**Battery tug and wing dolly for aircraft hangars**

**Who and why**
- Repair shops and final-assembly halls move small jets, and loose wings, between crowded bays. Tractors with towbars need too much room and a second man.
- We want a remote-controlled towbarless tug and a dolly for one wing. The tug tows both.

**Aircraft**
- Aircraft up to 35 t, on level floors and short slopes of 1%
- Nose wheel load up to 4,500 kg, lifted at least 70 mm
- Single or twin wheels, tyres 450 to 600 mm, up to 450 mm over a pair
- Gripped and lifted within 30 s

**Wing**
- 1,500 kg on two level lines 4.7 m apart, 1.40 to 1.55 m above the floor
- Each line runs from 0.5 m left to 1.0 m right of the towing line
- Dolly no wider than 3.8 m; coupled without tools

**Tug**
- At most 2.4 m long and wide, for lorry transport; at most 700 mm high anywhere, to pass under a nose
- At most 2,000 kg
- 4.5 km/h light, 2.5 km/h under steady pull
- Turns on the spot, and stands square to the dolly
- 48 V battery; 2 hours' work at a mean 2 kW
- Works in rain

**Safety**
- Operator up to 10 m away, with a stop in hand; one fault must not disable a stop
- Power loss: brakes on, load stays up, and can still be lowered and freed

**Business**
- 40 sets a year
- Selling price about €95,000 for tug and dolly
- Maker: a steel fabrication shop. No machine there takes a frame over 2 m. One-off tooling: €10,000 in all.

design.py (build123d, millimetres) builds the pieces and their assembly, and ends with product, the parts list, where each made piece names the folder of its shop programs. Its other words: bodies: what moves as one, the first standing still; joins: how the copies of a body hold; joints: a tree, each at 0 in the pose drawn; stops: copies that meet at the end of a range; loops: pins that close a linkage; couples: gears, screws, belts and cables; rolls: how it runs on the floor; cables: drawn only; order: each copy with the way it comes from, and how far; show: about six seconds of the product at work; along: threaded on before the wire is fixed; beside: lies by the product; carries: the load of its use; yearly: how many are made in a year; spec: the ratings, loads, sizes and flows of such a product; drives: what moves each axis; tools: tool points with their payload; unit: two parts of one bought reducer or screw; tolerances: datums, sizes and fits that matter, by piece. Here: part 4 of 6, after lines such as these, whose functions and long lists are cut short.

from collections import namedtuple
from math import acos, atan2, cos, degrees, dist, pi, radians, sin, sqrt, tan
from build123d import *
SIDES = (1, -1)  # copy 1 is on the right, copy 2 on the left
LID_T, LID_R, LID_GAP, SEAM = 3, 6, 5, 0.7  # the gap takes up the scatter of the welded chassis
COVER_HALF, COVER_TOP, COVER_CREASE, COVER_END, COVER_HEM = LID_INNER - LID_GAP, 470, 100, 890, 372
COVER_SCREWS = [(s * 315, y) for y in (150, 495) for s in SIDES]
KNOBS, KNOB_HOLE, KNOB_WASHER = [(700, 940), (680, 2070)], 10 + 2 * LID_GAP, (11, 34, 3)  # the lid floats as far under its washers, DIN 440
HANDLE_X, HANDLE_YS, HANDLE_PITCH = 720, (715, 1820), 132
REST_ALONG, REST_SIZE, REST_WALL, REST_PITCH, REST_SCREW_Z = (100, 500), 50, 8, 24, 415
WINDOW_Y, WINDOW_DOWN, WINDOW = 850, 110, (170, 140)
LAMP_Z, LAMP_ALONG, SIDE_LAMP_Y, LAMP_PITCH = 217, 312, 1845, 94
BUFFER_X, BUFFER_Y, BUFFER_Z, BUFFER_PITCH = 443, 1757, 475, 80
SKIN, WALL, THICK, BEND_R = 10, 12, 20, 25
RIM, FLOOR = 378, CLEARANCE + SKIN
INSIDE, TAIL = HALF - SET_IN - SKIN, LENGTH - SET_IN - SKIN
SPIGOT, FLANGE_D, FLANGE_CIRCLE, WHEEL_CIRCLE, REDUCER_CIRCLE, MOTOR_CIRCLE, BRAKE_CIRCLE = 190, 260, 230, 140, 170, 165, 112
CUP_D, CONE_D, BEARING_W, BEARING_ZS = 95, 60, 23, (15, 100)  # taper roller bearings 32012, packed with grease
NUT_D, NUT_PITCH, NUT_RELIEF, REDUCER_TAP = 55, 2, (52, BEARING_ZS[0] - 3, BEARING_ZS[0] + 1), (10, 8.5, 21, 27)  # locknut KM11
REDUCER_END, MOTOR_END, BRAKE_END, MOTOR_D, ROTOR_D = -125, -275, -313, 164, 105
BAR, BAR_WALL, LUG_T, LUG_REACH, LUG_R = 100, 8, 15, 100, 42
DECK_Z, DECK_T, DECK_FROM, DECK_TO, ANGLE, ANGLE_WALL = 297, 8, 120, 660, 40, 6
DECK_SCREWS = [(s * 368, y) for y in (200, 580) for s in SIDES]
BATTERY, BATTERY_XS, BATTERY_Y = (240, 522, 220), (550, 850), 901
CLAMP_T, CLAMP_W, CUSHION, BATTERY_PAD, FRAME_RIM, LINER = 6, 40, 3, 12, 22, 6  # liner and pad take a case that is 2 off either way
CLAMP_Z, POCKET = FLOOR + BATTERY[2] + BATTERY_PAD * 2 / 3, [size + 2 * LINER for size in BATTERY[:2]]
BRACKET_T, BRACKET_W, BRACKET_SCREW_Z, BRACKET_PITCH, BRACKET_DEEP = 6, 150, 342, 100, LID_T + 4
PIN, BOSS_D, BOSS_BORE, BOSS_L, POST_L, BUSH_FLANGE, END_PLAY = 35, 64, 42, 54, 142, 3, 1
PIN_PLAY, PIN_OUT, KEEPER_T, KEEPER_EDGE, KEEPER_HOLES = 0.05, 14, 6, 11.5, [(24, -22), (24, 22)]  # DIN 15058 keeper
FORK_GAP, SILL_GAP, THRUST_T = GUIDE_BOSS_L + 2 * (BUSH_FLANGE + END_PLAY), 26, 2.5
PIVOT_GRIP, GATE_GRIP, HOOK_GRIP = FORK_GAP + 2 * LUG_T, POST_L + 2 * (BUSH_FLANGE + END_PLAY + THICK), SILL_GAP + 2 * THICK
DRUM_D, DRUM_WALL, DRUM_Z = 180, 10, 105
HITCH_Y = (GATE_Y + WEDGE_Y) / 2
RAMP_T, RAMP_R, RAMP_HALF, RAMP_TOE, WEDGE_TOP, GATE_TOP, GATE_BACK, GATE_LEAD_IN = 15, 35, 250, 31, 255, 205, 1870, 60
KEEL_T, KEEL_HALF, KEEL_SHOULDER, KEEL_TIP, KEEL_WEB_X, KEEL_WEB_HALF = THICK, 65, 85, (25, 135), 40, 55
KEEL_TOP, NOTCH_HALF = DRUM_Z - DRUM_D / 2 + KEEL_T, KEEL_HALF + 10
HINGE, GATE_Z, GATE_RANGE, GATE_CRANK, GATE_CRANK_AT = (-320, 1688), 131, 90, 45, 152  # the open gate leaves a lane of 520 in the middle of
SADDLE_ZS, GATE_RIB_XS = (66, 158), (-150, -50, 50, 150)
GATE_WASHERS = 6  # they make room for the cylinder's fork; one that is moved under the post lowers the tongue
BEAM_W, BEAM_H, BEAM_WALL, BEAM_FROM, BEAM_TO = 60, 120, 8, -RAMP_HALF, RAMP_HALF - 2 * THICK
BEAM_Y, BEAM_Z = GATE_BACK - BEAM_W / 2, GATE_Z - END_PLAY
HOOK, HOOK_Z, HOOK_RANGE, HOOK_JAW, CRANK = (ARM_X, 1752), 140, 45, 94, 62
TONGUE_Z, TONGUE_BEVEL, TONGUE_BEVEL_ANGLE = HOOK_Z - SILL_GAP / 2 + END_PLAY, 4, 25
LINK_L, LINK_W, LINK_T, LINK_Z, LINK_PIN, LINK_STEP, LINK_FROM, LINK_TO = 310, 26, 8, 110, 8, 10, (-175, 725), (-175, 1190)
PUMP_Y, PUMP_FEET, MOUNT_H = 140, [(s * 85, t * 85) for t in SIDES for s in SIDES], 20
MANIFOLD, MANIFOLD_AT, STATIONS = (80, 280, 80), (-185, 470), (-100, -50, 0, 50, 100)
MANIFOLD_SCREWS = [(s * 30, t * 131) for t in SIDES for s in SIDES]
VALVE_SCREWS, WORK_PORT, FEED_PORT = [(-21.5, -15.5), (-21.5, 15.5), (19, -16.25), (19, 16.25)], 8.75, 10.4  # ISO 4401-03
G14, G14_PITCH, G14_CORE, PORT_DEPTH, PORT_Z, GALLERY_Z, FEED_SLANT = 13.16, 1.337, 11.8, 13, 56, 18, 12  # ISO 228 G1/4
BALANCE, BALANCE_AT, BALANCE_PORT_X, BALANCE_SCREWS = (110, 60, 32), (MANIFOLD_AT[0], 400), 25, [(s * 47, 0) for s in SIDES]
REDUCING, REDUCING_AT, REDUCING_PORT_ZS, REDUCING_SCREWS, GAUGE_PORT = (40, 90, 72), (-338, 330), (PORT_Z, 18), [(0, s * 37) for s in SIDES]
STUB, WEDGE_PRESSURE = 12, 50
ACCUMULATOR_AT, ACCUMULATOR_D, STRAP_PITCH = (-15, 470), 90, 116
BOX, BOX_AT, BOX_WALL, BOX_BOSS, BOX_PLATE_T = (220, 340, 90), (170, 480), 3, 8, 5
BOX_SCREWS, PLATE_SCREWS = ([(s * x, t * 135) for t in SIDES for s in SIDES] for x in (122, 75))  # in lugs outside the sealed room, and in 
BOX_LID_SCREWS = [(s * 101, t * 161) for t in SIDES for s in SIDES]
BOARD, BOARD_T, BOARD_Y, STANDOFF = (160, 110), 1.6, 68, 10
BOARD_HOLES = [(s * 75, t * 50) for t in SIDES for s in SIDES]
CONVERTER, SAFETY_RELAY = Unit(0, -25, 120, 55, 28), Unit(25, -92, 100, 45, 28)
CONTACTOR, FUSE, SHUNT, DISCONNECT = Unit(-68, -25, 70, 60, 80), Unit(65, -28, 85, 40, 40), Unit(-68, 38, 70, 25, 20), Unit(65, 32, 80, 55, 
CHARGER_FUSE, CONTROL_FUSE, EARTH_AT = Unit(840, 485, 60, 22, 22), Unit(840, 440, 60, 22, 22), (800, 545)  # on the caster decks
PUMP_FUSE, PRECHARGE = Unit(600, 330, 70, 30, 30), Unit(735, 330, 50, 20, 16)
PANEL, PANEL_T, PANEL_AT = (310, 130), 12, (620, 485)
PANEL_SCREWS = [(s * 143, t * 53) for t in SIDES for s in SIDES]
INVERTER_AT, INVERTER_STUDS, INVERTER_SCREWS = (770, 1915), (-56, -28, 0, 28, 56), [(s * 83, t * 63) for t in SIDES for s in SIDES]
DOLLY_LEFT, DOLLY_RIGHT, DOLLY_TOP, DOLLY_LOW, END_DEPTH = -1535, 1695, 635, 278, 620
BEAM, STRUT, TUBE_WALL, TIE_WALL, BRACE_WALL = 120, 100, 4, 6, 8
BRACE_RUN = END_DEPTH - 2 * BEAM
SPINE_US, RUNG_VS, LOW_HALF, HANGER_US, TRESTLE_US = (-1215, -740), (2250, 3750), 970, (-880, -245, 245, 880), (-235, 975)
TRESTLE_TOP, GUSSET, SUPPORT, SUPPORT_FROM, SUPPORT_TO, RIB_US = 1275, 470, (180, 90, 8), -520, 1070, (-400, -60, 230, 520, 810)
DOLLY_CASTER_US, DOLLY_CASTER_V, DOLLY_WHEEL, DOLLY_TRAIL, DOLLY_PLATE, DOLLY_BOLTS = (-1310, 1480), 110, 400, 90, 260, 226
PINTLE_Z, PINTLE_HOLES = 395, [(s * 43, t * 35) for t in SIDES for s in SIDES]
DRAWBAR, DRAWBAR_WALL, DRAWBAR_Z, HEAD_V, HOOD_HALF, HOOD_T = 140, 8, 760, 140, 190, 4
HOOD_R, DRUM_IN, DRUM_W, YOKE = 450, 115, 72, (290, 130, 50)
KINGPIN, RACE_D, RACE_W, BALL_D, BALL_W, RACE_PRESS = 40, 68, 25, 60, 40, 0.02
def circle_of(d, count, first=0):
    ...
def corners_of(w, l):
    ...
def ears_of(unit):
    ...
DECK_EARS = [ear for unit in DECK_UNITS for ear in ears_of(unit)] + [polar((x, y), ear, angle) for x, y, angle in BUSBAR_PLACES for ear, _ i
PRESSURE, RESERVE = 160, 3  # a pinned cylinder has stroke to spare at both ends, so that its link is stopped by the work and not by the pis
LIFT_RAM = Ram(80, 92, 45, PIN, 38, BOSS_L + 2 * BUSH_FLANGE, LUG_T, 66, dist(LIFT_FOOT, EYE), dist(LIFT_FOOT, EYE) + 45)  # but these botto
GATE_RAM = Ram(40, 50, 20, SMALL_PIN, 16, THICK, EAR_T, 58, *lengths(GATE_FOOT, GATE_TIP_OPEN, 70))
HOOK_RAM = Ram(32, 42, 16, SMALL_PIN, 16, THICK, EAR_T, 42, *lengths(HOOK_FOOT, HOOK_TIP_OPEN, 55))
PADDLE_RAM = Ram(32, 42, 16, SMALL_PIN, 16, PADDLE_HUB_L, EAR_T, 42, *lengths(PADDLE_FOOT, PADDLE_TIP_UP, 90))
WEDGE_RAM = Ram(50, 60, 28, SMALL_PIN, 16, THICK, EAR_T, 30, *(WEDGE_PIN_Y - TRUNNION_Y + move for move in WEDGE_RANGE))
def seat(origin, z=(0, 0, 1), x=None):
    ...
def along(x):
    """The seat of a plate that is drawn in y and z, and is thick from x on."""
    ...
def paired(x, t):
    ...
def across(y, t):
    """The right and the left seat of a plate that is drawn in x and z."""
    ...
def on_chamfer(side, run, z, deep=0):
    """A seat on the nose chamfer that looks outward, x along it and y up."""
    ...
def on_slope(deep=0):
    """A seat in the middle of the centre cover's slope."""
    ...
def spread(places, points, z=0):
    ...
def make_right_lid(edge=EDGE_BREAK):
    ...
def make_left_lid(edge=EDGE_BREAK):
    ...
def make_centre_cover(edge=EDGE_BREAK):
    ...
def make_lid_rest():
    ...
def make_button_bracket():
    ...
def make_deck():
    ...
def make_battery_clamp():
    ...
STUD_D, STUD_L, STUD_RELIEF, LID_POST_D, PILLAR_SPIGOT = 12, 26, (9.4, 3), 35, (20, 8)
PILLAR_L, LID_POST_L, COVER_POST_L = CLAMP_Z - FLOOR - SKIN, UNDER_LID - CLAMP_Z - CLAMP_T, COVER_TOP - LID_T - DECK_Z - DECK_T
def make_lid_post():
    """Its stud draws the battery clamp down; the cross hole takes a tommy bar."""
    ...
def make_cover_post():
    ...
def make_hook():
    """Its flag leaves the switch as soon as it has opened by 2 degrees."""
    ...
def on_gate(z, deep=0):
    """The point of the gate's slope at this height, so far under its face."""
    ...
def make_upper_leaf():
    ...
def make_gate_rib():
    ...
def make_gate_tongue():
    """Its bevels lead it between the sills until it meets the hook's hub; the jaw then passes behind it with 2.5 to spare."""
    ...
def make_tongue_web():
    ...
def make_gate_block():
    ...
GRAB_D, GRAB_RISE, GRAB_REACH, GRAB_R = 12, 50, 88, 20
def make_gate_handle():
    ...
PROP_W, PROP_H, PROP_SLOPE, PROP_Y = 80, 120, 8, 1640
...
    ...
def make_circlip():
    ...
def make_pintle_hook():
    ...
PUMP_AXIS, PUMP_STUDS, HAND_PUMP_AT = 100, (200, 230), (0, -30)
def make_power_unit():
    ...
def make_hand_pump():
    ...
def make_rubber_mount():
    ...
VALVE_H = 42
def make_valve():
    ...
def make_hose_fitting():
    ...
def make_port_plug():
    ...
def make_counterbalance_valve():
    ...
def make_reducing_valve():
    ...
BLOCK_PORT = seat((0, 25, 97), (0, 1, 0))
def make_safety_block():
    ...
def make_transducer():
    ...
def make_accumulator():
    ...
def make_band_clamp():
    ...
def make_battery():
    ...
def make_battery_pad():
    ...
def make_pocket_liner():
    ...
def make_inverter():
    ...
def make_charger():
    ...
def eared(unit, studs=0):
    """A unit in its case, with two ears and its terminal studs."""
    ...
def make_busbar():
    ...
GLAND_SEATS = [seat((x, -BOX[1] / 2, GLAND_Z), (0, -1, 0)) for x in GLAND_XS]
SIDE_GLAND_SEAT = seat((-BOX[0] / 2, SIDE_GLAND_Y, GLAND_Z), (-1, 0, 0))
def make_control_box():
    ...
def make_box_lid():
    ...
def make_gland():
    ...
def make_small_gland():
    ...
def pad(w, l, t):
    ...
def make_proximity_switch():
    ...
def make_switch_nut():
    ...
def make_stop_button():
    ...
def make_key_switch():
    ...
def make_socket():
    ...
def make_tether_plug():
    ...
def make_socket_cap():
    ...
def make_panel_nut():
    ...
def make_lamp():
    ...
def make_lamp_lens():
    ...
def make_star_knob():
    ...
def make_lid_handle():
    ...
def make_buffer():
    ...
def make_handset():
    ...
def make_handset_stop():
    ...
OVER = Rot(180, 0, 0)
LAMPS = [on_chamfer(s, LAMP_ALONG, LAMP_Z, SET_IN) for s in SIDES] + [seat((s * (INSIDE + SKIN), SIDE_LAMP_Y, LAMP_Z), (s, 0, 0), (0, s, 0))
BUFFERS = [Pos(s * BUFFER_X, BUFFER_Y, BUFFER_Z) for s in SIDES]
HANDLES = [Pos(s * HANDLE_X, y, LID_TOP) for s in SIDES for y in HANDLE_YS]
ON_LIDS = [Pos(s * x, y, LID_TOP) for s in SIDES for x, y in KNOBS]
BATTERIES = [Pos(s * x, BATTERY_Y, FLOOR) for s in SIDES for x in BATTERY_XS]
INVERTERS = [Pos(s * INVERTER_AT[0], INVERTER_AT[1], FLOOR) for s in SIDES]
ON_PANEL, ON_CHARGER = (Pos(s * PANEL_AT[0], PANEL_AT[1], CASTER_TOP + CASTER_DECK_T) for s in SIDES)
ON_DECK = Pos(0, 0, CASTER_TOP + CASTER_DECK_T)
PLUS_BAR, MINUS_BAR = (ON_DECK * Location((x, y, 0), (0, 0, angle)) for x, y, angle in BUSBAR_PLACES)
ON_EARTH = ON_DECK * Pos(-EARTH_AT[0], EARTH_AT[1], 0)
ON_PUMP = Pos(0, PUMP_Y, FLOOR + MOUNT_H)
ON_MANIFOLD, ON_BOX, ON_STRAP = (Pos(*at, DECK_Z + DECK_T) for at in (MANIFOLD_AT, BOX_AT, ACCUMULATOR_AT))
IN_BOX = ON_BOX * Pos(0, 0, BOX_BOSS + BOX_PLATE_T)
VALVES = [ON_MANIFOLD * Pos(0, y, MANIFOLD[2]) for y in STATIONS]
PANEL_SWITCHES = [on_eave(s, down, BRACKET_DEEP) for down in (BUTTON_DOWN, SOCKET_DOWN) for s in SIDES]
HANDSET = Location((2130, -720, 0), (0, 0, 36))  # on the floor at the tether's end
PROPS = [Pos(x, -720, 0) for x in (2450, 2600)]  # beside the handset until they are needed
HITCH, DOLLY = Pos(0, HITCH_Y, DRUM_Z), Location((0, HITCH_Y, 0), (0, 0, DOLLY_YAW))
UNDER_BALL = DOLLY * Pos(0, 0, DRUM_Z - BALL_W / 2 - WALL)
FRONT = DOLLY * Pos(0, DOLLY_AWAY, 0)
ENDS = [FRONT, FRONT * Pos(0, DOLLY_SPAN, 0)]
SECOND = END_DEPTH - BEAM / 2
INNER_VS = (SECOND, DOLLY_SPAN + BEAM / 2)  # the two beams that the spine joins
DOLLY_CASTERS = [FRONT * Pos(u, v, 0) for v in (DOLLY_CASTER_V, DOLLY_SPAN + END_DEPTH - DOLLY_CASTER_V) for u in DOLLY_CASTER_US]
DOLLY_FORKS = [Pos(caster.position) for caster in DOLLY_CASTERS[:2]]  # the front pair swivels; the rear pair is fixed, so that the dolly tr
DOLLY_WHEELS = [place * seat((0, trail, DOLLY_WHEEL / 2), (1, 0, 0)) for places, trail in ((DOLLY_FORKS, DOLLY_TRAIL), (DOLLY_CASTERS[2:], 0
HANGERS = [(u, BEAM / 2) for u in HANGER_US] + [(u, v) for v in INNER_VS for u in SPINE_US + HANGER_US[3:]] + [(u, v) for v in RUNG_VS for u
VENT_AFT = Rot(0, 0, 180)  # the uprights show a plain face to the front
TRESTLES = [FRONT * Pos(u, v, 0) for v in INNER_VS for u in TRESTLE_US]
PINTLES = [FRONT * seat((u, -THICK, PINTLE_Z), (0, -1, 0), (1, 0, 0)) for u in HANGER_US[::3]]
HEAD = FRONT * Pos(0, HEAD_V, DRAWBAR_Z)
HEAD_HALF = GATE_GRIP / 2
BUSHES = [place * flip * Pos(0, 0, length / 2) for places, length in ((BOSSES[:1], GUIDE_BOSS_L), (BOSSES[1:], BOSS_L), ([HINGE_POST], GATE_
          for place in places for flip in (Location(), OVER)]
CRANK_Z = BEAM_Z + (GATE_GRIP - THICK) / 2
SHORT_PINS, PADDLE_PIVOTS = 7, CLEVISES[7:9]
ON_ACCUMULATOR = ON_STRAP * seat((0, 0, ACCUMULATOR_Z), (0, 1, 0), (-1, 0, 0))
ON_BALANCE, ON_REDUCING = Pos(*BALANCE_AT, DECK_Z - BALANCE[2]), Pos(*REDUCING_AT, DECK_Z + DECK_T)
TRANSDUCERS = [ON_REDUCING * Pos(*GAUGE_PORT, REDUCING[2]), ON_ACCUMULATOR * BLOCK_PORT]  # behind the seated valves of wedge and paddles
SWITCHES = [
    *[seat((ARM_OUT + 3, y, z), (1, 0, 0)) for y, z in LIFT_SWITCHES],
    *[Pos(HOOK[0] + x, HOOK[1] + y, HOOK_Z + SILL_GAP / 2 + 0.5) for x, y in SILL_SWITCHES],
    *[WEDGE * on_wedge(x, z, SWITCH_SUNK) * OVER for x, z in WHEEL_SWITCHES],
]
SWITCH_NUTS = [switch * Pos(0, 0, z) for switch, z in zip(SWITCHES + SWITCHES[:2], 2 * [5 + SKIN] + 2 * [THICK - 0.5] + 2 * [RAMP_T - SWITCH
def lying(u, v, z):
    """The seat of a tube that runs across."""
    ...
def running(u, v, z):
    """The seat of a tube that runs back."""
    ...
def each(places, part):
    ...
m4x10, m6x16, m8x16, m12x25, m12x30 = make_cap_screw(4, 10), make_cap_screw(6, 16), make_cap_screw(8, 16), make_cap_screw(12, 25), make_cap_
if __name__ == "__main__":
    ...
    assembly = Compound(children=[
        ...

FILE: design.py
        Pos(*HINGE, CRANK_Z - THICK / 2) * make_upper_leaf(),  # Upper leaf-1
        *each([along(x - SKIN / 2) for x in GATE_RIB_XS], make_gate_rib()),  # Gate rib
        Pos(*HOOK, TONGUE_Z) * make_gate_tongue(),  # Gate tongue-1
        *each([seat((BEAM_TO + THICK, BEAM_Y - THICK * (s < 0), TONGUE_Z + THICK * (s > 0)), (0, -s, 0), (1, 0, 0)) for s in SIDES], make_tongue_web()),  # Tongue web
        Pos(-75, BEAM_Y + 8, GATE_TOP) * make_gate_block(),  # Gate block-1
        Pos(RAMP_HALF + GRAB_D / 2, *on_gate(177, RAMP_T)) * make_gate_handle(),  # Gate handle-1
        Pos(*HOOK, HOOK_Z - THICK / 2) * make_hook(),  # Hook-1
        *each([Pos(*HOOK, HOOK_Z) * flip * Pos(0, 0, -SILL_GAP / 2) for flip in (Location(), OVER)]
              + [BUSHES[8] * Pos(0, 0, BUSH_FLANGE + k * THRUST_T) for k in range(GATE_WASHERS)], make_thrust_washer()),  # Thrust washer
        *each(SWITCHES[:4], make_proximity_switch()),  # Proximity switch
        *each(SWITCHES[4:], make_proximity_switch()),  # Wheel switch
        *each(SWITCH_NUTS, make_switch_nut()),  # Switch nut
        *each(spread([ON_PUMP], PUMP_FEET, -MOUNT_H), make_rubber_mount()),  # Rubber mount
        ON_PUMP * make_power_unit(),  # Power unit-1
        ON_PUMP * Pos(*HAND_PUMP_AT, PUMP_AXIS + 75) * make_hand_pump(),  # Hand pump-1
        *each(spread([ON_PUMP], PUMP_FEET, 6), m8x16),  # Pump screw
        Pos(0, 0, DECK_Z) * make_deck(),  # Deck-1
        *each(spread([Location()], DECK_SCREWS, DECK_Z + DECK_T), m6x16),  # Deck screw
        ON_MANIFOLD * make_manifold(),  # Manifold-1
        *each(spread([ON_MANIFOLD], MANIFOLD_SCREWS, MANIFOLD[2]), make_cap_screw(8, 90)),  # Manifold screw
        *each(VALVES, make_valve()),  # Solenoid valve
        *each(spread(VALVES, VALVE_SCREWS, VALVE_H), make_cap_screw(5, 50)),  # Valve screw
        *each([ON_MANIFOLD * port for port in SIDE_PORTS + END_PORTS[1:]], make_hose_fitting()),  # Hose fitting
        ON_MANIFOLD * END_PORTS[0] * make_port_plug(),  # Port plug-1
        ON_BALANCE * make_counterbalance_valve(),  # Counterbalance valve-1

        *each([p * OVER for p in spread([ON_BALANCE], BALANCE_SCREWS)], make_cap_screw(6, 40)),  # Counterbalance screw
        ON_REDUCING * make_reducing_valve(),  # Reducing valve-1
        *each(spread([ON_REDUCING], REDUCING_SCREWS, REDUCING[2]), make_cap_screw(6, 80)),  # Reducing valve screw
        *each(TRANSDUCERS, make_transducer()),  # Pressure transducer
        ON_STRAP * pad(40, 80, CUSHION),  # Accumulator pad-1
        ON_ACCUMULATOR * make_accumulator(),  # Accumulator-1
        ON_ACCUMULATOR * make_safety_block(),  # Safety block-1
        ON_STRAP * make_band_clamp(),  # Band clamp-1
        *each(spread([ON_STRAP], [(s * STRAP_PITCH / 2, 0) for s in SIDES], 3), make_cap_screw(6, 12)),  # Clamp screw
        ON_BOX * make_control_box(),  # Control box-1
        *each([ON_BOX * gland for gland in GLAND_SEATS], make_gland()),  # Gland
        ON_BOX * SIDE_GLAND_SEAT * make_small_gland(),  # Small gland-1
        IN_BOX * Pos(0, 0, -BOX_PLATE_T) * make_box_plate(),  # Box plate-1
        *each(spread([ON_BOX], BOX_SCREWS, 4), make_cap_screw(6, 12)),  # Box screw
        *each(spread([IN_BOX], PLATE_SCREWS), m4x10),  # Plate screw
        *each(spread([IN_BOX * Pos(0, BOARD_Y, 0)], BOARD_HOLES), make_standoff()),  # Standoff
        IN_BOX * Pos(0, BOARD_Y, STANDOFF) * make_controller_board(),  # Controller board-1
        *each(spread([IN_BOX * Pos(0, BOARD_Y, 0)], BOARD_HOLES, STANDOFF + BOARD_T), make_cap_screw(3, 6)),  # Board screw
        IN_BOX * Pos(*CONVERTER[:2], 0) * eared(CONVERTER, 8),  # Converter-1
        IN_BOX * Pos(*SAFETY_RELAY[:2], 0) * eared(SAFETY_RELAY, 8),  # Safety relay-1
        *each(spread([IN_BOX], [ear for unit in (CONVERTER, SAFETY_RELAY) for ear in ears_of(unit)], 4), make_cap_screw(4, 8)),  # Module screw
        ON_BOX * Pos(0, 0, BOX[2]) * make_box_lid(),  # Box lid-1
        *each(spread([ON_BOX], BOX_LID_SCREWS, BOX[2] + 4), make_cap_screw(4, 12)),  # Box lid screw
        ON_PANEL * make_power_panel(),  # Power panel-1
        ON_CHARGER * make_charger(),  # Charger-1
        *each(spread([ON_PANEL, ON_CHARGER], PANEL_SCREWS, PANEL_T), make_washer()),  # Panel washer
        *each(spread([ON_PANEL, ON_CHARGER], PANEL_SCREWS, PANEL_T + WASHER_T), make_cap_screw(6, 25)),  # Panel screw
        ON_PANEL * Pos(*CONTACTOR[:2], PANEL_T) * eared(CONTACTOR, 16),  # Main contactor-1
        ON_PANEL * Pos(*FUSE[:2], PANEL_T) * eared(FUSE, 16),  # Main fuse-1
        ON_PANEL * Pos(*SHUNT[:2], PANEL_T) * eared(SHUNT, 16),  # Shunt-1
        ON_PANEL * Pos(*DISCONNECT[:2], PANEL_T) * eared(DISCONNECT, 16),  # Battery disconnect-1
        ON_DECK * Pos(*CHARGER_FUSE[:2], 0) * eared(CHARGER_FUSE, 10),  # Charger fuse-1
        ON_DECK * Pos(*CONTROL_FUSE[:2], 0) * eared(CONTROL_FUSE, 10),  # Control fuse-1
        ON_DECK * Pos(*PUMP_FUSE[:2], 0) * eared(PUMP_FUSE, 14),  # Pump fuse-1
        ON_DECK * Pos(*PRECHARGE[:2], 0) * eared(PRECHARGE, 8),  # Precharge resistor-1
        *each([PLUS_BAR, MINUS_BAR], make_busbar()),  # Busbar
        *each(spread([ON_PANEL], [ear for unit in (CONTACTOR, FUSE, SHUNT, DISCONNECT) for ear in ears_of(unit)], PANEL_T + 4)
              + spread([ON_DECK], DECK_EARS, 4), make_cap_screw(4, 12)),  # Switchgear screw
        ON_EARTH * make_washer(),  # Earth washer-1
        ON_EARTH * Pos(0, 0, WASHER_T) * m6x16,  # Earth screw-1
        *each(INVERTERS, make_inverter()),  # Inverter
        *each(spread(INVERTERS, INVERTER_SCREWS, 8), m6x16),  # Inverter screw
        *each(BATTERIES, make_pocket_liner()),  # Pocket liner
        *each(BATTERIES, make_battery()),  # Battery
        *each([Pos(s * KNOBS[0][0], KNOBS[0][1], CLAMP_Z) for s in SIDES], make_battery_clamp()),  # Battery clamp
        *each([Pos(s * x, KNOBS[0][1], CLAMP_Z) for s in SIDES for x in BATTERY_XS], make_battery_pad()),  # Battery pad
        *each([Pos(s * KNOBS[0][0], KNOBS[0][1], CLAMP_Z + CLAMP_T) for s in SIDES], make_lid_post()),  # Lid post
        *each([Location(), Location((0, 2 * WINDOW_Y, 0), (0, 0, 180))], make_button_bracket()),  # Button bracket
        *each([seat((s * (INSIDE + SKIN), WINDOW_Y + t * BRACKET_PITCH / 2, BRACKET_SCREW_Z), (s, 0, 0)) for s in SIDES for t in SIDES], make_button_screw(6, 16)),  # Bracket screw
        *each(PANEL_SWITCHES[:2], make_stop_button()),  # Stop button
        PANEL_SWITCHES[2] * make_socket(),  # Socket-1
        PANEL_SWITCHES[3] * make_socket(),  # Charging inlet-1
        PANEL_SWITCHES[2] * make_tether_plug(),  # Tether plug-1
        PANEL_SWITCHES[3] * make_socket_cap(),  # Socket cap-1
        on_slope() * make_key_switch(),  # Key switch-1
        *each(spread(PANEL_SWITCHES, [(0, 0)], -BRACKET_T) + [on_slope(LID_T)], make_panel_nut()),  # Panel nut
        *each(LAMPS, make_lamp()),  # Lamp
        *each(LAMPS, make_lamp_lens()),  # Lamp lens
        *each(spread(LAMPS, [(s * LAMP_PITCH / 2, 0) for s in SIDES], 8), make_button_screw(5, 16)),  # Lamp screw
        *each(BUFFERS, make_buffer()),  # Buffer
        *each(spread(BUFFERS, [(s * BUFFER_PITCH / 2, 0) for s in SIDES], 3), make_button_screw(6, 12)),  # Buffer screw
        *each(spread([Location()], COVER_SCREWS, DECK_Z + DECK_T), make_cover_post()),  # Cover post
        *each([p * OVER for p in spread([Location()], COVER_SCREWS, DECK_Z)], m6x16),  # Post screw
        Location() * make_centre_cover(),  # Centre cover-1
        *each(spread([Location()], COVER_SCREWS, COVER_TOP), make_button_screw(6, 12)),  # Cover screw
        Location() * make_right_lid(),  # Right lid-1
        Location() * make_left_lid(),  # Left lid-1
        *each([on_chamfer(s, run, RIM, LID_T) * along(-REST_SIZE / 2) * Rot(0, 0, -90) for s in SIDES for run in REST_ALONG], make_lid_rest()),  # Lid rest
        *each(spread([on_chamfer(s, run, REST_SCREW_Z) for s in SIDES for run in REST_ALONG], [(t * REST_PITCH / 2, 0) for t in SIDES]), make_button_screw(5, 10)),  # Rest screw
        *each(HANDLES, make_lid_handle()),  # Lid handle
        *each([p * OVER for p in spread(HANDLES, [(0, s * HANDLE_PITCH / 2) for s in SIDES], -LID_T)], make_button_screw(6, 12)),  # Handle screw
        *each(ON_LIDS, ring(*KNOB_WASHER[:2], 0, KNOB_WASHER[2])),  # Knob washer
        *each(spread(ON_LIDS, [(0, 0)], KNOB_WASHER[2]), make_star_knob()),  # Star knob
        HANDSET * make_handset(),  # Handset-1
        HANDSET * Pos(0, -10, 85) * make_handset_stop(),  # Handset stop button-1
        *each(PROPS, make_prop()),  # Prop
        *each([prop * running(0, PROP_W / 2, PROP_H / 2) for prop in PROPS], make_prop_handle()),  # Prop handle
        HITCH * make_yoke(),  # Yoke-1
        *each([Pos(0, HITCH_Y, 0) * side for side in paired(KEEL_WEB_X, LUG_T)], make_keel_web()),  # Keel web
        Pos(0, HITCH_Y, KEEL_TOP - KEEL_T) * make_keel(),  # Keel-1
        HITCH * make_hitch_race(),  # Hitch race-1
        HITCH * make_hitch_ball(),  # Hitch ball-1
        *each([HITCH * flip * Pos(0, 0, RACE_W / 2) for flip in (Location(), OVER)], make_circlip()),  # Circlip
        *each([seat((s * YOKE[0] / 2, HITCH_Y, DRUM_Z), (s, 0, 0)) for s in SIDES], make_drum_disc()),  # Drum disc
        *each([seat((s * DRUM_IN, HITCH_Y, DRUM_Z), (s, 0, 0)) for s in SIDES], make_drum()),  # Drum
        DOLLY * Pos(0, 0, POST_FOOT_Z) * make_post_foot(),  # Post foot-1
        DOLLY * Pos(0, 0, DRUM_Z) * make_kingpin(),  # Kingpin-1
        UNDER_BALL * make_kingpin_plate(),  # Kingpin plate-1
        UNDER_BALL * OVER * make_cap_screw(12, 35),  # Kingpin screw-1
        DOLLY * seat((0, 0, POST_FOOT_Z + THICK), x=(0, 1, 0)) * make_drawbar_post(),  # Drawbar post-1
        DOLLY * seat((0, 0, DRAWBAR_Z), (0, 1, 0), (0, 0, 1)) * make_drawbar(),  # Drawbar-1
        *each([HEAD * seat((u, 0, 0), (-1, 0, 0), (0, -1, 0)) for u in (DRAWBAR / 2, LUG_T - DRAWBAR / 2)], make_drawbar_ear()),  # Drawbar ear
        *each([end * lying(DOLLY_LEFT + CAP_T, v, BEAM_MID) for end in ENDS for v in (BEAM / 2, SECOND)], make_dolly_beam()),  # Dolly beam
        *each([end * lying(u, v, BEAM_MID) for end in ENDS for v in (BEAM / 2, SECOND) for u in (DOLLY_LEFT, DOLLY_RIGHT - CAP_T)], make_beam_cap()),  # Beam cap
        *each([end * running(u, BEAM, BEAM_MID) for end in ENDS for u in (DOLLY_LEFT + BEAM / 2 + CAP_T, SPINE_US[1], DOLLY_RIGHT - BEAM / 2 - CAP_T)], make_dolly_tie()),  # Dolly tie
        *each([end * seat((u + s * BRACE_RUN, BEAM, BEAM_MID), (-s, 1, 0), (-s, -1, 0)) for end in ENDS for s, u in ((1, DOLLY_LEFT + 200), (-1, DOLLY_RIGHT - 200))], make_corner_brace()),  # Corner brace
        *each(spread(DOLLY_CASTERS, [(0, 0)], DOLLY_CASTER_TOP), make_caster_plate()),  # Caster plate
        FRONT * lying(-LOW_HALF, BEAM / 2, DOLLY_LOW) * make_low_beam(),  # Low beam-1
        FRONT * seat((LOW_HALF, BEAM / 2, DOLLY_LOW + 12), (1, 0, 1), (-1, 0, 1)) * make_knee_brace(),  # Knee brace-1
        *each([FRONT * lying(FOOT_FROM, v, DOLLY_LOW) for v in INNER_VS], make_foot_beam()),  # Foot beam
        *each([p * VENT_AFT for p in spread([FRONT], HANGERS, DOLLY_LOW + BEAM / 2)], make_hanger()),  # Hanger
        *each([FRONT * running(u, END_DEPTH, z) for z in (BEAM_MID, DOLLY_LOW) for u in SPINE_US], make_spine_rail()),  # Spine rail
        *each([FRONT * lying(SPINE_US[0] + BEAM / 2, v, z) for z in (BEAM_MID, DOLLY_LOW) for v in RUNG_VS], make_rung()),  # Rung
        *each([p * VENT_AFT for p in spread(TRESTLES, [(0, 0)], DOLLY_TOP)], make_trestle_post()),  # Trestle post
        *each([t * Pos(s * STRUT / 2, 0, DOLLY_TOP) * across(-30, SKIN)[s < 0] for t, s in zip(TRESTLES, (-1, 1, -1, 1))], make_gusset()),  # Gusset
        *each(spread(TRESTLES, [(0, 0)], TRESTLE_TOP), make_trestle_cap()),  # Trestle cap
        *each(SUPPORTS := [FRONT * seat((SUPPORT_FROM, v + SUPPORT[1] / 2, TRESTLE_TOP + WALL + SUPPORT[0] / 2), (1, 0, 0), (0, 0, 1)) for v in INNER_VS], make_support_beam()),  # Support beam
        *each([support * Pos(0, 0, u - SUPPORT_FROM) for support in SUPPORTS for u in RIB_US], make_support_rib()),  # Support rib
        *each(spread(TRESTLES, TRESTLE_BOLTS, TRESTLE_TOP + WALL + SUPPORT[2]), make_cap_screw(12, 20)),  # Support screw
        *each([FRONT * side for side in paired(HEAD_HALF - THICK, THICK)], make_head_cheek()),  # Head cheek
        *each([FRONT * side for side in paired(HOOD_HALF - 2 * SKIN, SKIN)], make_head_side()),  # Head side
        FRONT * make_hood(),  # Hood-1
        *each(spread(PINTLES, [(0, 0)], -THICK), make_pintle_plate()),  # Pintle plate
        *each(PINTLES, make_pintle_hook()),  # Pintle hook
        *each(spread(PINTLES, PINTLE_HOLES, 14), m12x30),  # Pintle screw
        *each(DOLLY_CASTERS[:2], make_dolly_caster_top()),  # Dolly caster top
        *each(DOLLY_CASTERS[2:], make_fixed_caster()),  # Fixed caster
        *each(DOLLY_FORKS, make_dolly_caster_fork()),  # Dolly caster fork
        *each(DOLLY_WHEELS[:2], make_dolly_wheel()),  # Dolly wheel
        *each(DOLLY_WHEELS[2:], make_dolly_wheel()),  # Fixed caster wheel
        *each(DOLLY_WHEELS[:2], make_dolly_tread()),  # Dolly tread
        *each(DOLLY_WHEELS[2:], make_dolly_tread()),  # Fixed caster tread
        *each([p * OVER for p in spread(DOLLY_CASTERS, corners_of(DOLLY_BOLTS, DOLLY_BOLTS), DOLLY_CASTER_TOP - 12)], m12x30),  # Dolly caster screw
    ])


# ================================================================ product
WHITE, GREY, YELLOW, ZINC, BLACK = "#f1f0ec paint", "#aab6bc paint", "#cf961c paint", "zinc steel", "black plastic"
S355, S235, ALLOY, SHEET_ALUMINIUM = "structural steel S355", "mild steel S235", "alloy steel 42CrMo4", "aluminium 5052-H32"


def made(material, finish, *names, **more):
    return {name: {"folder": name.lower().replace(" ", "_"), "material": material, "finish": finish, **more} for name in names}


def bought(what, finish, grams, *threads, material="steel", **more):
    return {"bought": what, "finish": finish, "material": material, "grams": grams, **({"threads": sum(threads, [])} if threads else {}), **more}


def standard(sizes):
    return {name: {"bought": size} for size, names in sizes.items() for name in names}


def thread(d, pitch, start, end, points=((0, 0),), on=Location(), male=False):
    return [{"male": male, "d": d, "pitch": pitch, "from": spot(on, x, y, start), "to": spot(on, x, y, end)} for x, y in points]


def spot(place, x=0, y=0, z=0):
    return [round(v, 3) for v in (place * Pos(x, y, z)).position]


def way(place, x=0, y=0, z=1):
    return [round(v, 6) for v in (place * Pos(x, y, z)).position - place.position]


def some(name, first, last=None):
    return [f"{name}-{k}" for k in range(first, (last or first) + 1)]


def share(name, count, k):
    """The k-th set of so many copies."""
    return some(name, count * (k - 1) + 1, count * k)


def one(k, *names):
    return [f"{name}-{k}" for name in names]


def joined(how, copy, *others):
    return [[copy, other, how] for other in others]


def kept(k):
    return [*one(k, "Keeper", "Grease nipple"), *share("Keeper screw", 2, k)]


def clevis(k):
    return [f"Clevis pin-{k}" if k <= SHORT_PINS else f"Paddle pin-{k - SHORT_PINS}", *one(k, "Shim ring", "Clip")]


def hinge(name, on, moves, at, axis, **more):
    return {"name": name, "type": "hinge", "on": on, "moves": moves, "at": list(at), "axis": list(axis), **more}


X, Y, Z = [1, 0, 0], [0, 1, 0], [0, 0, 1]
DOWN, FORWARD = [0, 0, -1], [0, -1, 0]
HANDS = [(1, 1, "right"), (2, -1, "left")]
DOLLY_HANDS = [(1, "left"), (2, "right")]
BOTH = lambda *names: [copy for name in names for copy in some(name, 1, 2)]
REDUCER = "planetary reducer 35:1, two stages, 900 N m"
MOTOR = "sealed AC induction motor 48 V 3 kW at 1800 rpm, 16 N m (27 peak), up to 3000 rpm, with winding sensor"
BRAKE = "sealed spring-applied disc brake 20 N m 24 V 30 W with hand release"
WHEEL, BEARING, LAMP = "polyurethane drive wheel 330 x 160, 3400 kg, 5 x M14 on 140", "taper roller bearing 32012", "LED lamp 24 V 3 W"
CASTER, BIG_CASTER, FIXED_CASTER = "twin-wheel swivel castor 200, 1500 kg", "swivel castor 400 with brake, 2500 kg", "fixed castor 400, 2500 kg"
HITCH_BEARING = "spherical plain bearing GEH 40 ES-2RS, 40 x 68 x 40, hardened steel on steel, sealed, with grease groove"
ENCLOSURE, HANDSET_UNIT = "enclosure 220 x 340 x 94 IP65 with wall lugs, brass inserts and lid gasket", "remote control handset 24 V with two joysticks and stop button"


def cylinder(name, ram, barrel, piston, *threads, fitted=""):
    what = f"hydraulic cylinder {ram.bore}/{ram.rod} x {round(ram.long - ram.short)} stroke, 200 bar{fitted}"
    return {f"{name} barrel": bought(what, "black paint", barrel), f"{name} rod": bought(what, "chrome", piston, *threads)}


PIECES = {
    **made(S355, WHITE, "Front floor", "Rear floor", "Bay wall", "Bulkhead", "Step wall", "Arch wall", "Drive mount", "Mouth wall", "Tail plate", "Side plate", "Nose plate",
           "Caster web", "Caster deck", "Crossbar", "Pivot lug", "Ballast", "Wheel guard", "Switch bracket", "Deck rail", "Battery frame", "Knob tab", "Buffer tab"),
    **made(S355, WHITE, "Pillar", threads=thread(12, 1.75, PILLAR_L, PILLAR_L - 24)),
    **made(S235, WHITE, "Button bracket"),
    **made(SHEET_ALUMINIUM, GREY, "Right lid", "Left lid"),
    **made(SHEET_ALUMINIUM, WHITE, "Centre cover"),
    **made("aluminium 6063-T6", "aluminium", "Lid rest"),
    **made(S235, ZINC, "Battery clamp", "Box plate", "Keeper", "Deck", "Cover post", "Hose link"),
    **made(S235, ZINC, "Lid post", threads=thread(STUD_D, 1.75, -STUD_RELIEF[1], -STUD_L, male=True)),
    **made("ductile iron", "dark grey paint", "Hub housing"),
    **made(ALLOY, "steel", "Axle", threads=thread(NUT_D, NUT_PITCH, 0, NUT_RELIEF[1], male=True)),
    **made(ALLOY, "blackened steel", "Pivot pin", "Long pin", "Hook pin", "Clevis pin", "Paddle pin", "Hook"),
    **made("steel C45", "blackened steel", "Bearing spacer"),
    **made("phosphor bronze", "bronze", "Bush"),
    **made(S355, ZINC, "Platform arm", "Cross tube", "Cylinder mount", "Mount gusset", "Rail", "Pivot boss", "Hinge post", "Sill", "Sill rib", "Side stop", "Ram ear",
           "Guide boss", "Post saddle", "Trunnion block", "Link post", "Wedge ramp", "Wedge cheek", "Paddle web", "Wedge lug", "Runner", "Link tab",
           "Paddle arm", "Paddle hub", "Paddle pad"),
    **made("acetal (POM)", BLACK, "Slide strip"),
    **made(S355, YELLOW, "Gate ramp", "Gate beam", "Gate cap", "Gate cheek", "Lower leaf", "Upper leaf", "Gate rib", "Gate tongue", "Tongue web", "Gate block", "Prop"),
    **made(S235, "black paint", "Gate handle", "Prop handle"),
    **made("aluminium 6061-T6", "aluminium", "Manifold"),
    **made("phenolic laminate", "brown plastic", "Power panel"),
    **made("FR4", "green plastic", "Controller board"),
    **made(S355, "#d9d7d0 paint", "Yoke", "Keel", "Keel web", "Drum disc", "Drum", "Post foot", "Kingpin", "Drawbar post", "Drawbar", "Drawbar ear", "Head boss"),
    **made(S355, ZINC, "Kingpin plate"),
    **made(S355, "#b9c0ba paint", "Head cheek", "Head side", "Hood"),
    **made(S355, "#e6e3e0 paint", "Dolly beam", "Beam cap", "Dolly tie", "Corner brace", "Caster plate", "Low beam", "Knee brace", "Foot beam", "Hanger",
           "Spine rail", "Rung", "Trestle post", "Gusset", "Trestle cap", "Pintle plate"),
    **made(S235, "#6c727c paint", "Support beam", "Support rib"),
    "Hitch race": bought(HITCH_BEARING, "blackened steel", 200),
    "Hitch ball": bought(HITCH_BEARING, "blackened steel", 360),
    "Circlip": bought("circlip DIN 472 68 x 2.5", "blackened steel", 16, material="spring steel", flexible=True),
    "Pintle hook": bought("pintle hook 5 t, four-bolt", "#2b3340 paint", 7000),
    "Dolly caster top": bought(BIG_CASTER, ZINC, 10000),
    "Dolly caster fork": bought(BIG_CASTER, ZINC, 16000),
    "Dolly wheel": bought(BIG_CASTER, "dark grey paint", 22000),
    "Dolly tread": bought(BIG_CASTER, "#6e2626 plastic", 4400, material="TPU"),
    "Fixed caster": bought(FIXED_CASTER, ZINC, 16500),
    "Fixed caster wheel": bought(FIXED_CASTER, "dark grey paint", 22000),
    "Fixed caster tread": bought(FIXED_CASTER, "#6e2626 plastic", 4400, material="TPU"),
    **standard({
        "ISO4762 M16x40": ["Drive screw"], "ISO4762 M12x35": ["Kingpin screw"], "ISO4762 M12x30": ["Pintle screw", "Dolly caster screw"], "ISO4762 M12x25": ["Caster screw"],
        "ISO4762 M12x20": ["Support screw"], "ISO4762 M10x65": ["Cylinder screw"], "ISO4762 M10x35": ["Rail screw"],
        "ISO4762 M10x30": ["Reducer screw"], "ISO4762 M8x20": ["Motor screw", "Keeper screw"], "ISO4762 M6x80": ["Reducing valve screw"],
        "ISO4762 M6x40": ["Hose clamp screw", "Counterbalance screw"],
        "ISO4762 M8x16": ["Pump screw"], "ISO4762 M8x90": ["Manifold screw"], "ISO4762 M6x50": ["Brake screw"], "ISO4762 M6x25": ["Panel screw"],
        "ISO4762 M6x16": ["Inverter screw", "Post screw", "Deck screw", "Earth screw"], "ISO4762 M6x12": ["Clamp screw", "Box screw"], "ISO4762 M5x50": ["Valve screw"],
        "ISO4762 M4x12": ["Box lid screw", "Switchgear screw"], "ISO4762 M4x10": ["Encoder screw", "Plate screw"], "ISO4762 M4x8": ["Module screw"],
        "ISO4762 M3x6": ["Board screw"], "ISO4017 M14x35": ["Wheel bolt"], "ISO7380 M6x16": ["Bracket screw"], "ISO7380 M6x12": ["Buffer screw", "Cover screw", "Handle screw"],
        "ISO7380 M5x16": ["Lamp screw"], "ISO7380 M5x10": ["Rest screw"], "ISO10642 M5x16": ["Strip screw"], "DIN6799 12": ["Clip"], "ISO7089 M6": ["Panel washer", "Earth washer"]}),
    "Bearing cup": bought(BEARING, "steel", 190),
    "Bearing cone": bought(BEARING, "steel", 410),
    "Bearing shim": bought("precision shim ring 60 x 67 x 0.5", "steel", 3),
    "Shaft seal": bought("cassette shaft seal 75 x 100 x 10", "black rubber", 70, material="rubber NBR"),
    "Locknut": bought("bearing locknut KM11 with locking insert", "steel", 160, thread(55, 2, BEARING_ZS[0] - 11, BEARING_ZS[0])),
    "Axle key": bought("parallel key DIN 6885 A 14 x 9 x 80", "steel", 76),
    "Reducer housing": bought(REDUCER, "dark grey paint", 9000, thread(8, 1.25, REDUCER_END, REDUCER_END + 14, circle_of(MOTOR_CIRCLE, 4, 45))),
    "Reducer carrier": bought(REDUCER, "steel", 4200),
    "Reducer sun": bought(REDUCER, "steel", 400),
    "Motor stator": bought(MOTOR, "black paint", 14500, thread(6, 1, MOTOR_END, MOTOR_END + 14, circle_of(BRAKE_CIRCLE, 3, 30))),
    "Motor rotor": bought(MOTOR, "steel", 7800),
    "Brake body": bought(BRAKE, ZINC, 3200, thread(4, 0.7, BRAKE_END, BRAKE_END + 10, circle_of(56, 2))),
    "Brake disc": bought(BRAKE, "dark grey paint", 300),
    "Encoder": bought("quadrature encoder 64 pulses 12 V", BLACK, 60, material="PBT-GF30"),
    "Wheel rim": bought(WHEEL, "#c4c7c9 paint", 17000),
    "Tyre": bought(WHEEL, "black rubber", 5500, material="TPU"),
    "Caster top": bought(CASTER, ZINC, 4000),
    "Caster fork": bought(CASTER, ZINC, 4500),
    "Caster wheel": bought(CASTER, "#8a3a2a plastic", 6000),
    "Grease nipple": bought("grease nipple DIN 71412 M8", ZINC, 5, thread(8, 1.25, 0, -6, male=True)),
    "Small bush": bought("wrapped plain bush 16 x 18 x 20, PTFE lined", "bronze", 8, material="bronze"),
    "Thrust washer": bought("support washer DIN 988 S 35 x 45 x 2.5", "steel", 12),
    "Shim ring": bought("shim ring DIN 988 16 x 22 x 1.2", "steel", 1.7),
    "Link screw": bought("shoulder screw ISO 7379 8 x 10, M6", "blackened steel", 11, thread(6, 1, -LINK_STEP, -LINK_STEP - 9.5, male=True)),
    "Link washer": bought("nylon washer 8.4 x 16 x 1.6", "white plastic", 0.3, material="PA6"),
    "Hose clamp": bought("twin hose clamp DIN 3015-3 for 8, with cover plate", "green plastic", 40, material="PP"),
    **cylinder("Lift", LIFT_RAM, 7200, 6200, *[thread(8, 1.25, s * FORK_GAP / 2, s * PIVOT_GRIP / 2, [(-x, y) for x, y in KEEPER_HOLES]) for s in SIDES],
               fitted=", with hose-burst valve 10 l/min"),
    **cylinder("Wedge", WEDGE_RAM, 6800, 3300, fitted=", with trunnion and pilot-operated check valves"),
    **cylinder("Gate", GATE_RAM, 1100, 900),
    **cylinder("Hook", HOOK_RAM, 800, 500),
    **cylinder("Paddle", PADDLE_RAM, 1100, 500, fitted=", with cross tube and hose-burst valve"),
    "Proximity switch": bought("inductive proximity switch M18 x 1, 24 V, 8 mm", "nickel", 50, thread(18, 1, 0, 40, male=True), material="brass"),
    "Wheel switch": bought("photoelectric switch with background suppression M18 x 1, 24 V, 120 mm", "nickel", 50, thread(18, 1, 0, 40, male=True), material="brass"),
    "Switch nut": bought("lock nut M18 x 1, 24 across flats", "nickel", 8, thread(18, 1, 0, 4), material="brass"),
    "Rubber mount": bought("anti-vibration mount 30 x 20 M8", "black rubber", 45, thread(8, 1.25, 0, -SKIN, male=True), thread(8, 1.25, MOUNT_H, MOUNT_H - 12)),
    "Power unit": bought(f"hydraulic power unit 48 V 2 kW, {PRESSURE} bar, 6 l/min, with tank, filter, relief valve and start relay", "#27415f paint", 24000,
                         thread(22, 1.5, PUMP_AXIS + 75, PUMP_AXIS + 55, [HAND_PUMP_AT])),
    "Hand pump": bought("cartridge hand pump M22 x 1.5, 200 bar, with lever", ZINC, 650, thread(22, 1.5, 0, -16, male=True)),
    "Solenoid valve": bought("4/3 seated solenoid valve ISO 4401-03, leak-free, with manual override and plug-in orifice, 24 V 30 W", "dark grey paint", 2000),
    "Hose fitting": bought("hose fitting G1/4 with seal", ZINC, 40, thread(G14, G14_PITCH, 0, -11, male=True)),
    "Port plug": bought("screw plug G1/4 with seal", ZINC, 15, thread(G14, G14_PITCH, 0, -11, male=True)),
    "Counterbalance valve": bought(f"counterbalance valve in line body G1/4, 20 l/min, set to {PRESSURE} bar, pilot ratio 3:1", ZINC, 1500),
    "Reducing valve": bought(f"seated pressure-reducing valve with reverse check in line body G1/4, 20 l/min, set to {WEDGE_PRESSURE} bar", "aluminium", 850,
                             thread(G14, G14_PITCH, REDUCING[2], REDUCING[2] - PORT_DEPTH, [GAUGE_PORT]), material="aluminium"),
    "Pressure transducer": bought("pressure transducer 250 bar G1/4, 24 V", "steel", 70, thread(G14, G14_PITCH, 0, -11, male=True)),
    "Accumulator": bought("diaphragm accumulator 0.5 l 210 bar", "black paint", 2000, thread(20, 1.5, 86, 100, male=True)),
    "Safety block": bought("safety block with relief valve 210 bar, gauge and drain valve", ZINC, 850, thread(20, 1.5, 86, 102), thread(G14, G14_PITCH, 0, -PORT_DEPTH, on=BLOCK_PORT)),
    "Band clamp": bought("band clamp 90", ZINC, 160),
    "Control box": bought(ENCLOSURE, "#c9cbc8 plastic", 700, thread(4, 0.7, BOX[2], BOX[2] - 14, BOX_LID_SCREWS), thread(4, 0.7, BOX_BOSS, 1.5, PLATE_SCREWS),
                          *[thread(20, 1.5, 0, -BOX_WALL, on=g) for g in GLAND_SEATS], thread(12, 1.5, 0, -BOX_WALL, on=SIDE_GLAND_SEAT), material="PC"),
    "Box lid": bought(ENCLOSURE, "#c9cbc8 plastic", 350, material="PC"),
    "Gland": bought("cable gland M20 IP68 with insert for four cables of 4", BLACK, 14, thread(20, 1.5, 0, -9, male=True), material="PA6"),
    "Small gland": bought("cable gland M12 IP68 for cables of 3 to 6.5", BLACK, 4, thread(12, 1.5, 0, -8, male=True), material="PA6"),

    "Standoff": bought("hexagon spacer M3 x 10, male and female", "brass", 2, thread(3, 0.5, 0, -4, male=True), thread(3, 0.5, STANDOFF, STANDOFF - 7), material="brass"),
    "Converter": bought("DC converter 48 V to 24 V 300 W with enable input", "aluminium", 600, material="aluminium"),
    "Safety relay": bought("two-channel safety relay 24 V 3 W with feedback loop and start delay, contacts 10 A", "yellow plastic", 200, material="PC"),
    "Charger": bought("sealed battery charger 230 V to 48 V 30 A with mains fuse and drive-inhibit contact", "aluminium", 4500, material="aluminium"),
    "Main contactor": bought("contactor 48 V 250 A with mirror contact, coil 24 V", BLACK, 650, material="PBT-GF30 V0"),
    "Main fuse": bought("fuse 250 A 80 V in its holder", BLACK, 180, material="PBT-GF30 V0"),
    "Charger fuse": bought("fuse 40 A 80 V in its holder", BLACK, 50, material="PBT-GF30 V0"),
    "Control fuse": bought("fuse 10 A 80 V in its holder", BLACK, 50, material="PBT-GF30 V0"),
    "Pump fuse": bought("fuse 80 A 80 V in its holder", BLACK, 90, material="PBT-GF30 V0"),
    "Precharge resistor": bought("aluminium-clad resistor 47 ohm 50 W", "aluminium", 35, material="aluminium"),
    "Busbar": bought("busbar 48 V 300 A, tinned copper on an insulating base, six M8 studs with nuts and spring washers", BLACK, 380, material="PBT-GF30 V0"),
    "Shunt": bought("current shunt 300 A 60 mV", "brass", 200, material="brass"),
    "Battery disconnect": bought("battery disconnect plug 48 V 350 A", "blue plastic", 300, material="PC V0"),
    "Inverter": bought("traction inverter 48 V 200 A with CAN, safe torque off and brake output", BLACK, 1800, material="aluminium"),
    "Battery": bought("gel battery 12 V 200 Ah, 2400 Wh (four in series for 48 V)", "#8d9296 plastic", 70000, material="PP"),
    "Battery pad": bought("self-adhesive sponge rubber strip 40 x 12, 200 long", "black rubber", 50, material="foam"),
    "Pocket liner": bought("self-adhesive sponge rubber strip 10 x 6, 1,530 long", "black rubber", 45, material="foam"),
    "Accumulator pad": bought("self-adhesive rubber strip 40 x 3, 80 long", "black rubber", 12, material="rubber NBR"),
    "Cover pad": bought("self-adhesive rubber pad 40 x 40 x 12", "black rubber", 24, material="rubber NBR"),
    "Wall grommet": bought("open grommet 70 for 12 plate", "black rubber", 16, material="rubber EPDM"),
    "Deck grommet": bought("open grommet 50 for 15 plate", "black rubber", 12, material="rubber EPDM"),
    "Web grommet": bought("open grommet 25 for 10 plate", "black rubber", 4, material="rubber EPDM"),
    "Duct grommet": bought("grommet strip for 12 plate, 280 long", "black rubber", 18, material="rubber EPDM"),
    "Stop button": bought("emergency stop button, two channels, 24 V", "#d0261c plastic", 70, thread(22, 1.5, 0, -16, male=True), material="PA6"),
    "Key switch": bought("key switch 48 V, two contacts", BLACK, 70, thread(22, 1.5, 0, -16, male=True), material="PA6"),
    "Socket": bought("panel socket, eight poles, IP67", BLACK, 40, thread(22, 1.5, 0, -16, male=True), thread(20, 1.5, 4.5, 14, male=True), material="PA6"),
    "Charging inlet": bought("panel inlet 230 V 16 A with earth, IP67", BLACK, 40, thread(22, 1.5, 0, -16, male=True), thread(20, 1.5, 4.5, 14, male=True), material="PA6"),
    "Tether plug": bought("cable plug, eight poles, with bend relief", BLACK, 70, thread(20, 1.5, 4.5, 14.5), material="PA6"),
    "Socket cap": bought("protective cap for the inlet", BLACK, 8, thread(20, 1.5, 4.5, 14.5), material="PA6"),
    "Panel nut": bought("panel nut M22 x 1.5", BLACK, 3, thread(22, 1.5, -6, 0), material="PA6"),
    "Lamp": bought(LAMP, BLACK, 110, material="PC"),
    "Lamp lens": bought(LAMP, "#a9b8c8 plastic", 12, material="PC"),
    "Star knob": bought("star knob 52 with stud M10 x 20", BLACK, 50, thread(10, 1.5, 0, -20, male=True), material="PA6"),
    "Knob washer": bought("washer DIN 440 R 11 x 34 x 3", "blackened steel", 19),
    "Lid handle": bought("bridge handle 132 with M6 inserts", BLACK, 70, thread(6, 1, 0, 12, [(0, s * HANDLE_PITCH / 2) for s in SIDES]), material="PA6-GF30"),
    "Handset": bought(HANDSET_UNIT, "#e0a81c plastic", 1400, material="PA6"),
    "Handset stop button": bought(HANDSET_UNIT, "#d0261c plastic", 30, material="PA6"),
    "Buffer": bought("flanged buffer 54 x 32", "black rubber", 110),
}

DOLLY_FRAME = [*some("Dolly beam", 1, 4), *some("Beam cap", 1, 8), *some("Dolly tie", 1, 6), *some("Corner brace", 1, 4), *some("Caster plate", 1, 4), "Low beam-1",
               "Knee brace-1", *some("Foot beam", 1, 2), *some("Hanger", 1, 14), *some("Spine rail", 1, 4), *some("Rung", 1, 4), *some("Trestle post", 1, 4),
               *some("Gusset", 1, 4), *some("Trestle cap", 1, 4), *some("Head cheek", 1, 2), *some("Head side", 1, 2), "Hood-1", *some("Pintle plate", 1, 2)]
BODIES = {
    "chassis": some("Front floor", 1, 2),
    **{f"{hand} wheel": [*one(k, "Axle", "Bearing spacer", "Bearing shim", "Locknut", "Reducer carrier", "Wheel rim", "Tyre"), *share("Axle key", 2, k),
                         *share("Bearing cone", 2, k), *share("Wheel bolt", 5, k)] for k, _, hand in HANDS},
    **{f"{hand} rotor": one(k, "Motor rotor", "Reducer sun", "Brake disc") for k, _, hand in HANDS},
    **{f"{hand} caster": one(k, "Caster fork") for k, _, hand in HANDS},
    **{f"{hand} caster wheel": share("Caster wheel", 2, k) for k, _, hand in HANDS},  # each of the twins turns on its own
    "platform": [*one(1, "Cross tube", "Cylinder mount", "Sill rib", "Guide boss", "Hinge post", "Hook pin", "Link post", "Link screw", "Link washer"),
                 *BOTH("Platform arm", "Mount gusset", "Side stop", "Post saddle", "Sill", "Trunnion block", "Thrust washer"), *some("Rail", 1, 4), *some("Rail screw", 1, 32),
                 *some("Pivot boss", 1, 3), *some("Bush", 1, 10), *some("Ram ear", 1, 4), *kept(9), *clevis(1), *clevis(3), *some("Cylinder screw", 1, 4),
                 *some("Proximity switch", 3, 4), *some("Switch nut", 3, 4), *some("Hose clamp", 1, 4), *some("Hose clamp screw", 1, 4)],
    **{f"{hand} lift barrel": one(k, "Lift barrel") for k, _, hand in HANDS},
    **{f"{hand} lift rod": [f"Lift rod-{k}", f"Pivot pin-{k + 4}", *kept(k + 4)] for k, _, hand in HANDS},
    "wedge barrel": ["Wedge barrel-1"],
    "wedge rod": ["Wedge rod-1", *clevis(5)],
    "wedge": [*one(1, "Wedge ramp", "Wedge lug", "Link tab", "Web grommet"), *BOTH("Wedge cheek", "Runner", "Wheel switch"), *some("Paddle web", 1, 4), *some("Slide strip", 1, 8),
              *some("Strip screw", 1, 16), *[copy for k in range(8, 12) for copy in clevis(k)], *some("Shim ring", 12, 15), *some("Switch nut", 5, 6)],
    "front hose link": ["Hose link-1", *one(2, "Link screw", "Link washer")],
    "rear hose link": ["Hose link-2", *one(3, "Link screw", "Link washer")],
    **{f"{hand} paddle": [*one(k, "Paddle arm", "Paddle hub", "Paddle pad"), f"Small bush-{k + 2}", *share("Small bush", 2, k + 2)] for k, _, hand in HANDS},
    **{f"{hand} paddle barrel": one(k, "Paddle barrel") for k, _, hand in HANDS},
    **{f"{hand} paddle rod": [f"Paddle rod-{k}", *clevis(k + 5)] for k, _, hand in HANDS},
    "gate": [*one(1, "Gate ramp", "Gate beam", "Gate cap", "Gate cheek", "Lower leaf", "Upper leaf", "Gate tongue", "Gate block", "Gate handle", "Long pin", "Small bush"),
             *some("Gate rib", 1, 4), *BOTH("Tongue web"), *kept(7), *some("Thrust washer", 3, 2 + GATE_WASHERS)],
    "gate barrel": ["Gate barrel-1"],
    "gate rod": ["Gate rod-1", *clevis(2)],
    "hook": ["Hook-1", "Small bush-2"],
    "hook barrel": ["Hook barrel-1"],
    "hook rod": ["Hook rod-1", *clevis(4)],
    "drums": [*one(1, "Yoke", "Keel", "Hitch race"), *BOTH("Drum disc", "Drum", "Keel web", "Circlip"), "Grease nipple-10"],
    "drawbar": [*one(1, "Post foot", "Kingpin", "Hitch ball", "Kingpin plate", "Kingpin screw", "Drawbar post", "Drawbar"),
                *some("Drawbar ear", 1, 2), "Head boss-1", *some("Bush", 11, 12)],
    "dolly": [*DOLLY_FRAME, *some("Support beam", 1, 2), *some("Support rib", 1, 10), *some("Support screw", 1, 8), *some("Pintle hook", 1, 2), *some("Pintle screw", 1, 8),
              *some("Dolly caster top", 1, 2), *some("Fixed caster", 1, 2), *some("Dolly caster screw", 1, 16), "Long pin-2", *kept(8)],
    **{f"{hand} dolly caster": one(k, "Dolly caster fork") for k, hand in DOLLY_HANDS},
    **{f"front {hand} dolly wheel": one(k, "Dolly wheel", "Dolly tread") for k, hand in DOLLY_HANDS},
    **{f"rear {hand} dolly wheel": one(k, "Fixed caster wheel", "Fixed caster tread") for k, hand in DOLLY_HANDS},
}

BOSS_COPIES = ["Guide boss-1", *some("Pivot boss", 1, 3)]
# MAG fillet welds throughout; lugs, ears and bosses are tacked on a bar with spacer sleeves, which sets them across
JOINS = [
    *joined("weld", "Front floor-1", "Front floor-2", "Crossbar-2"),
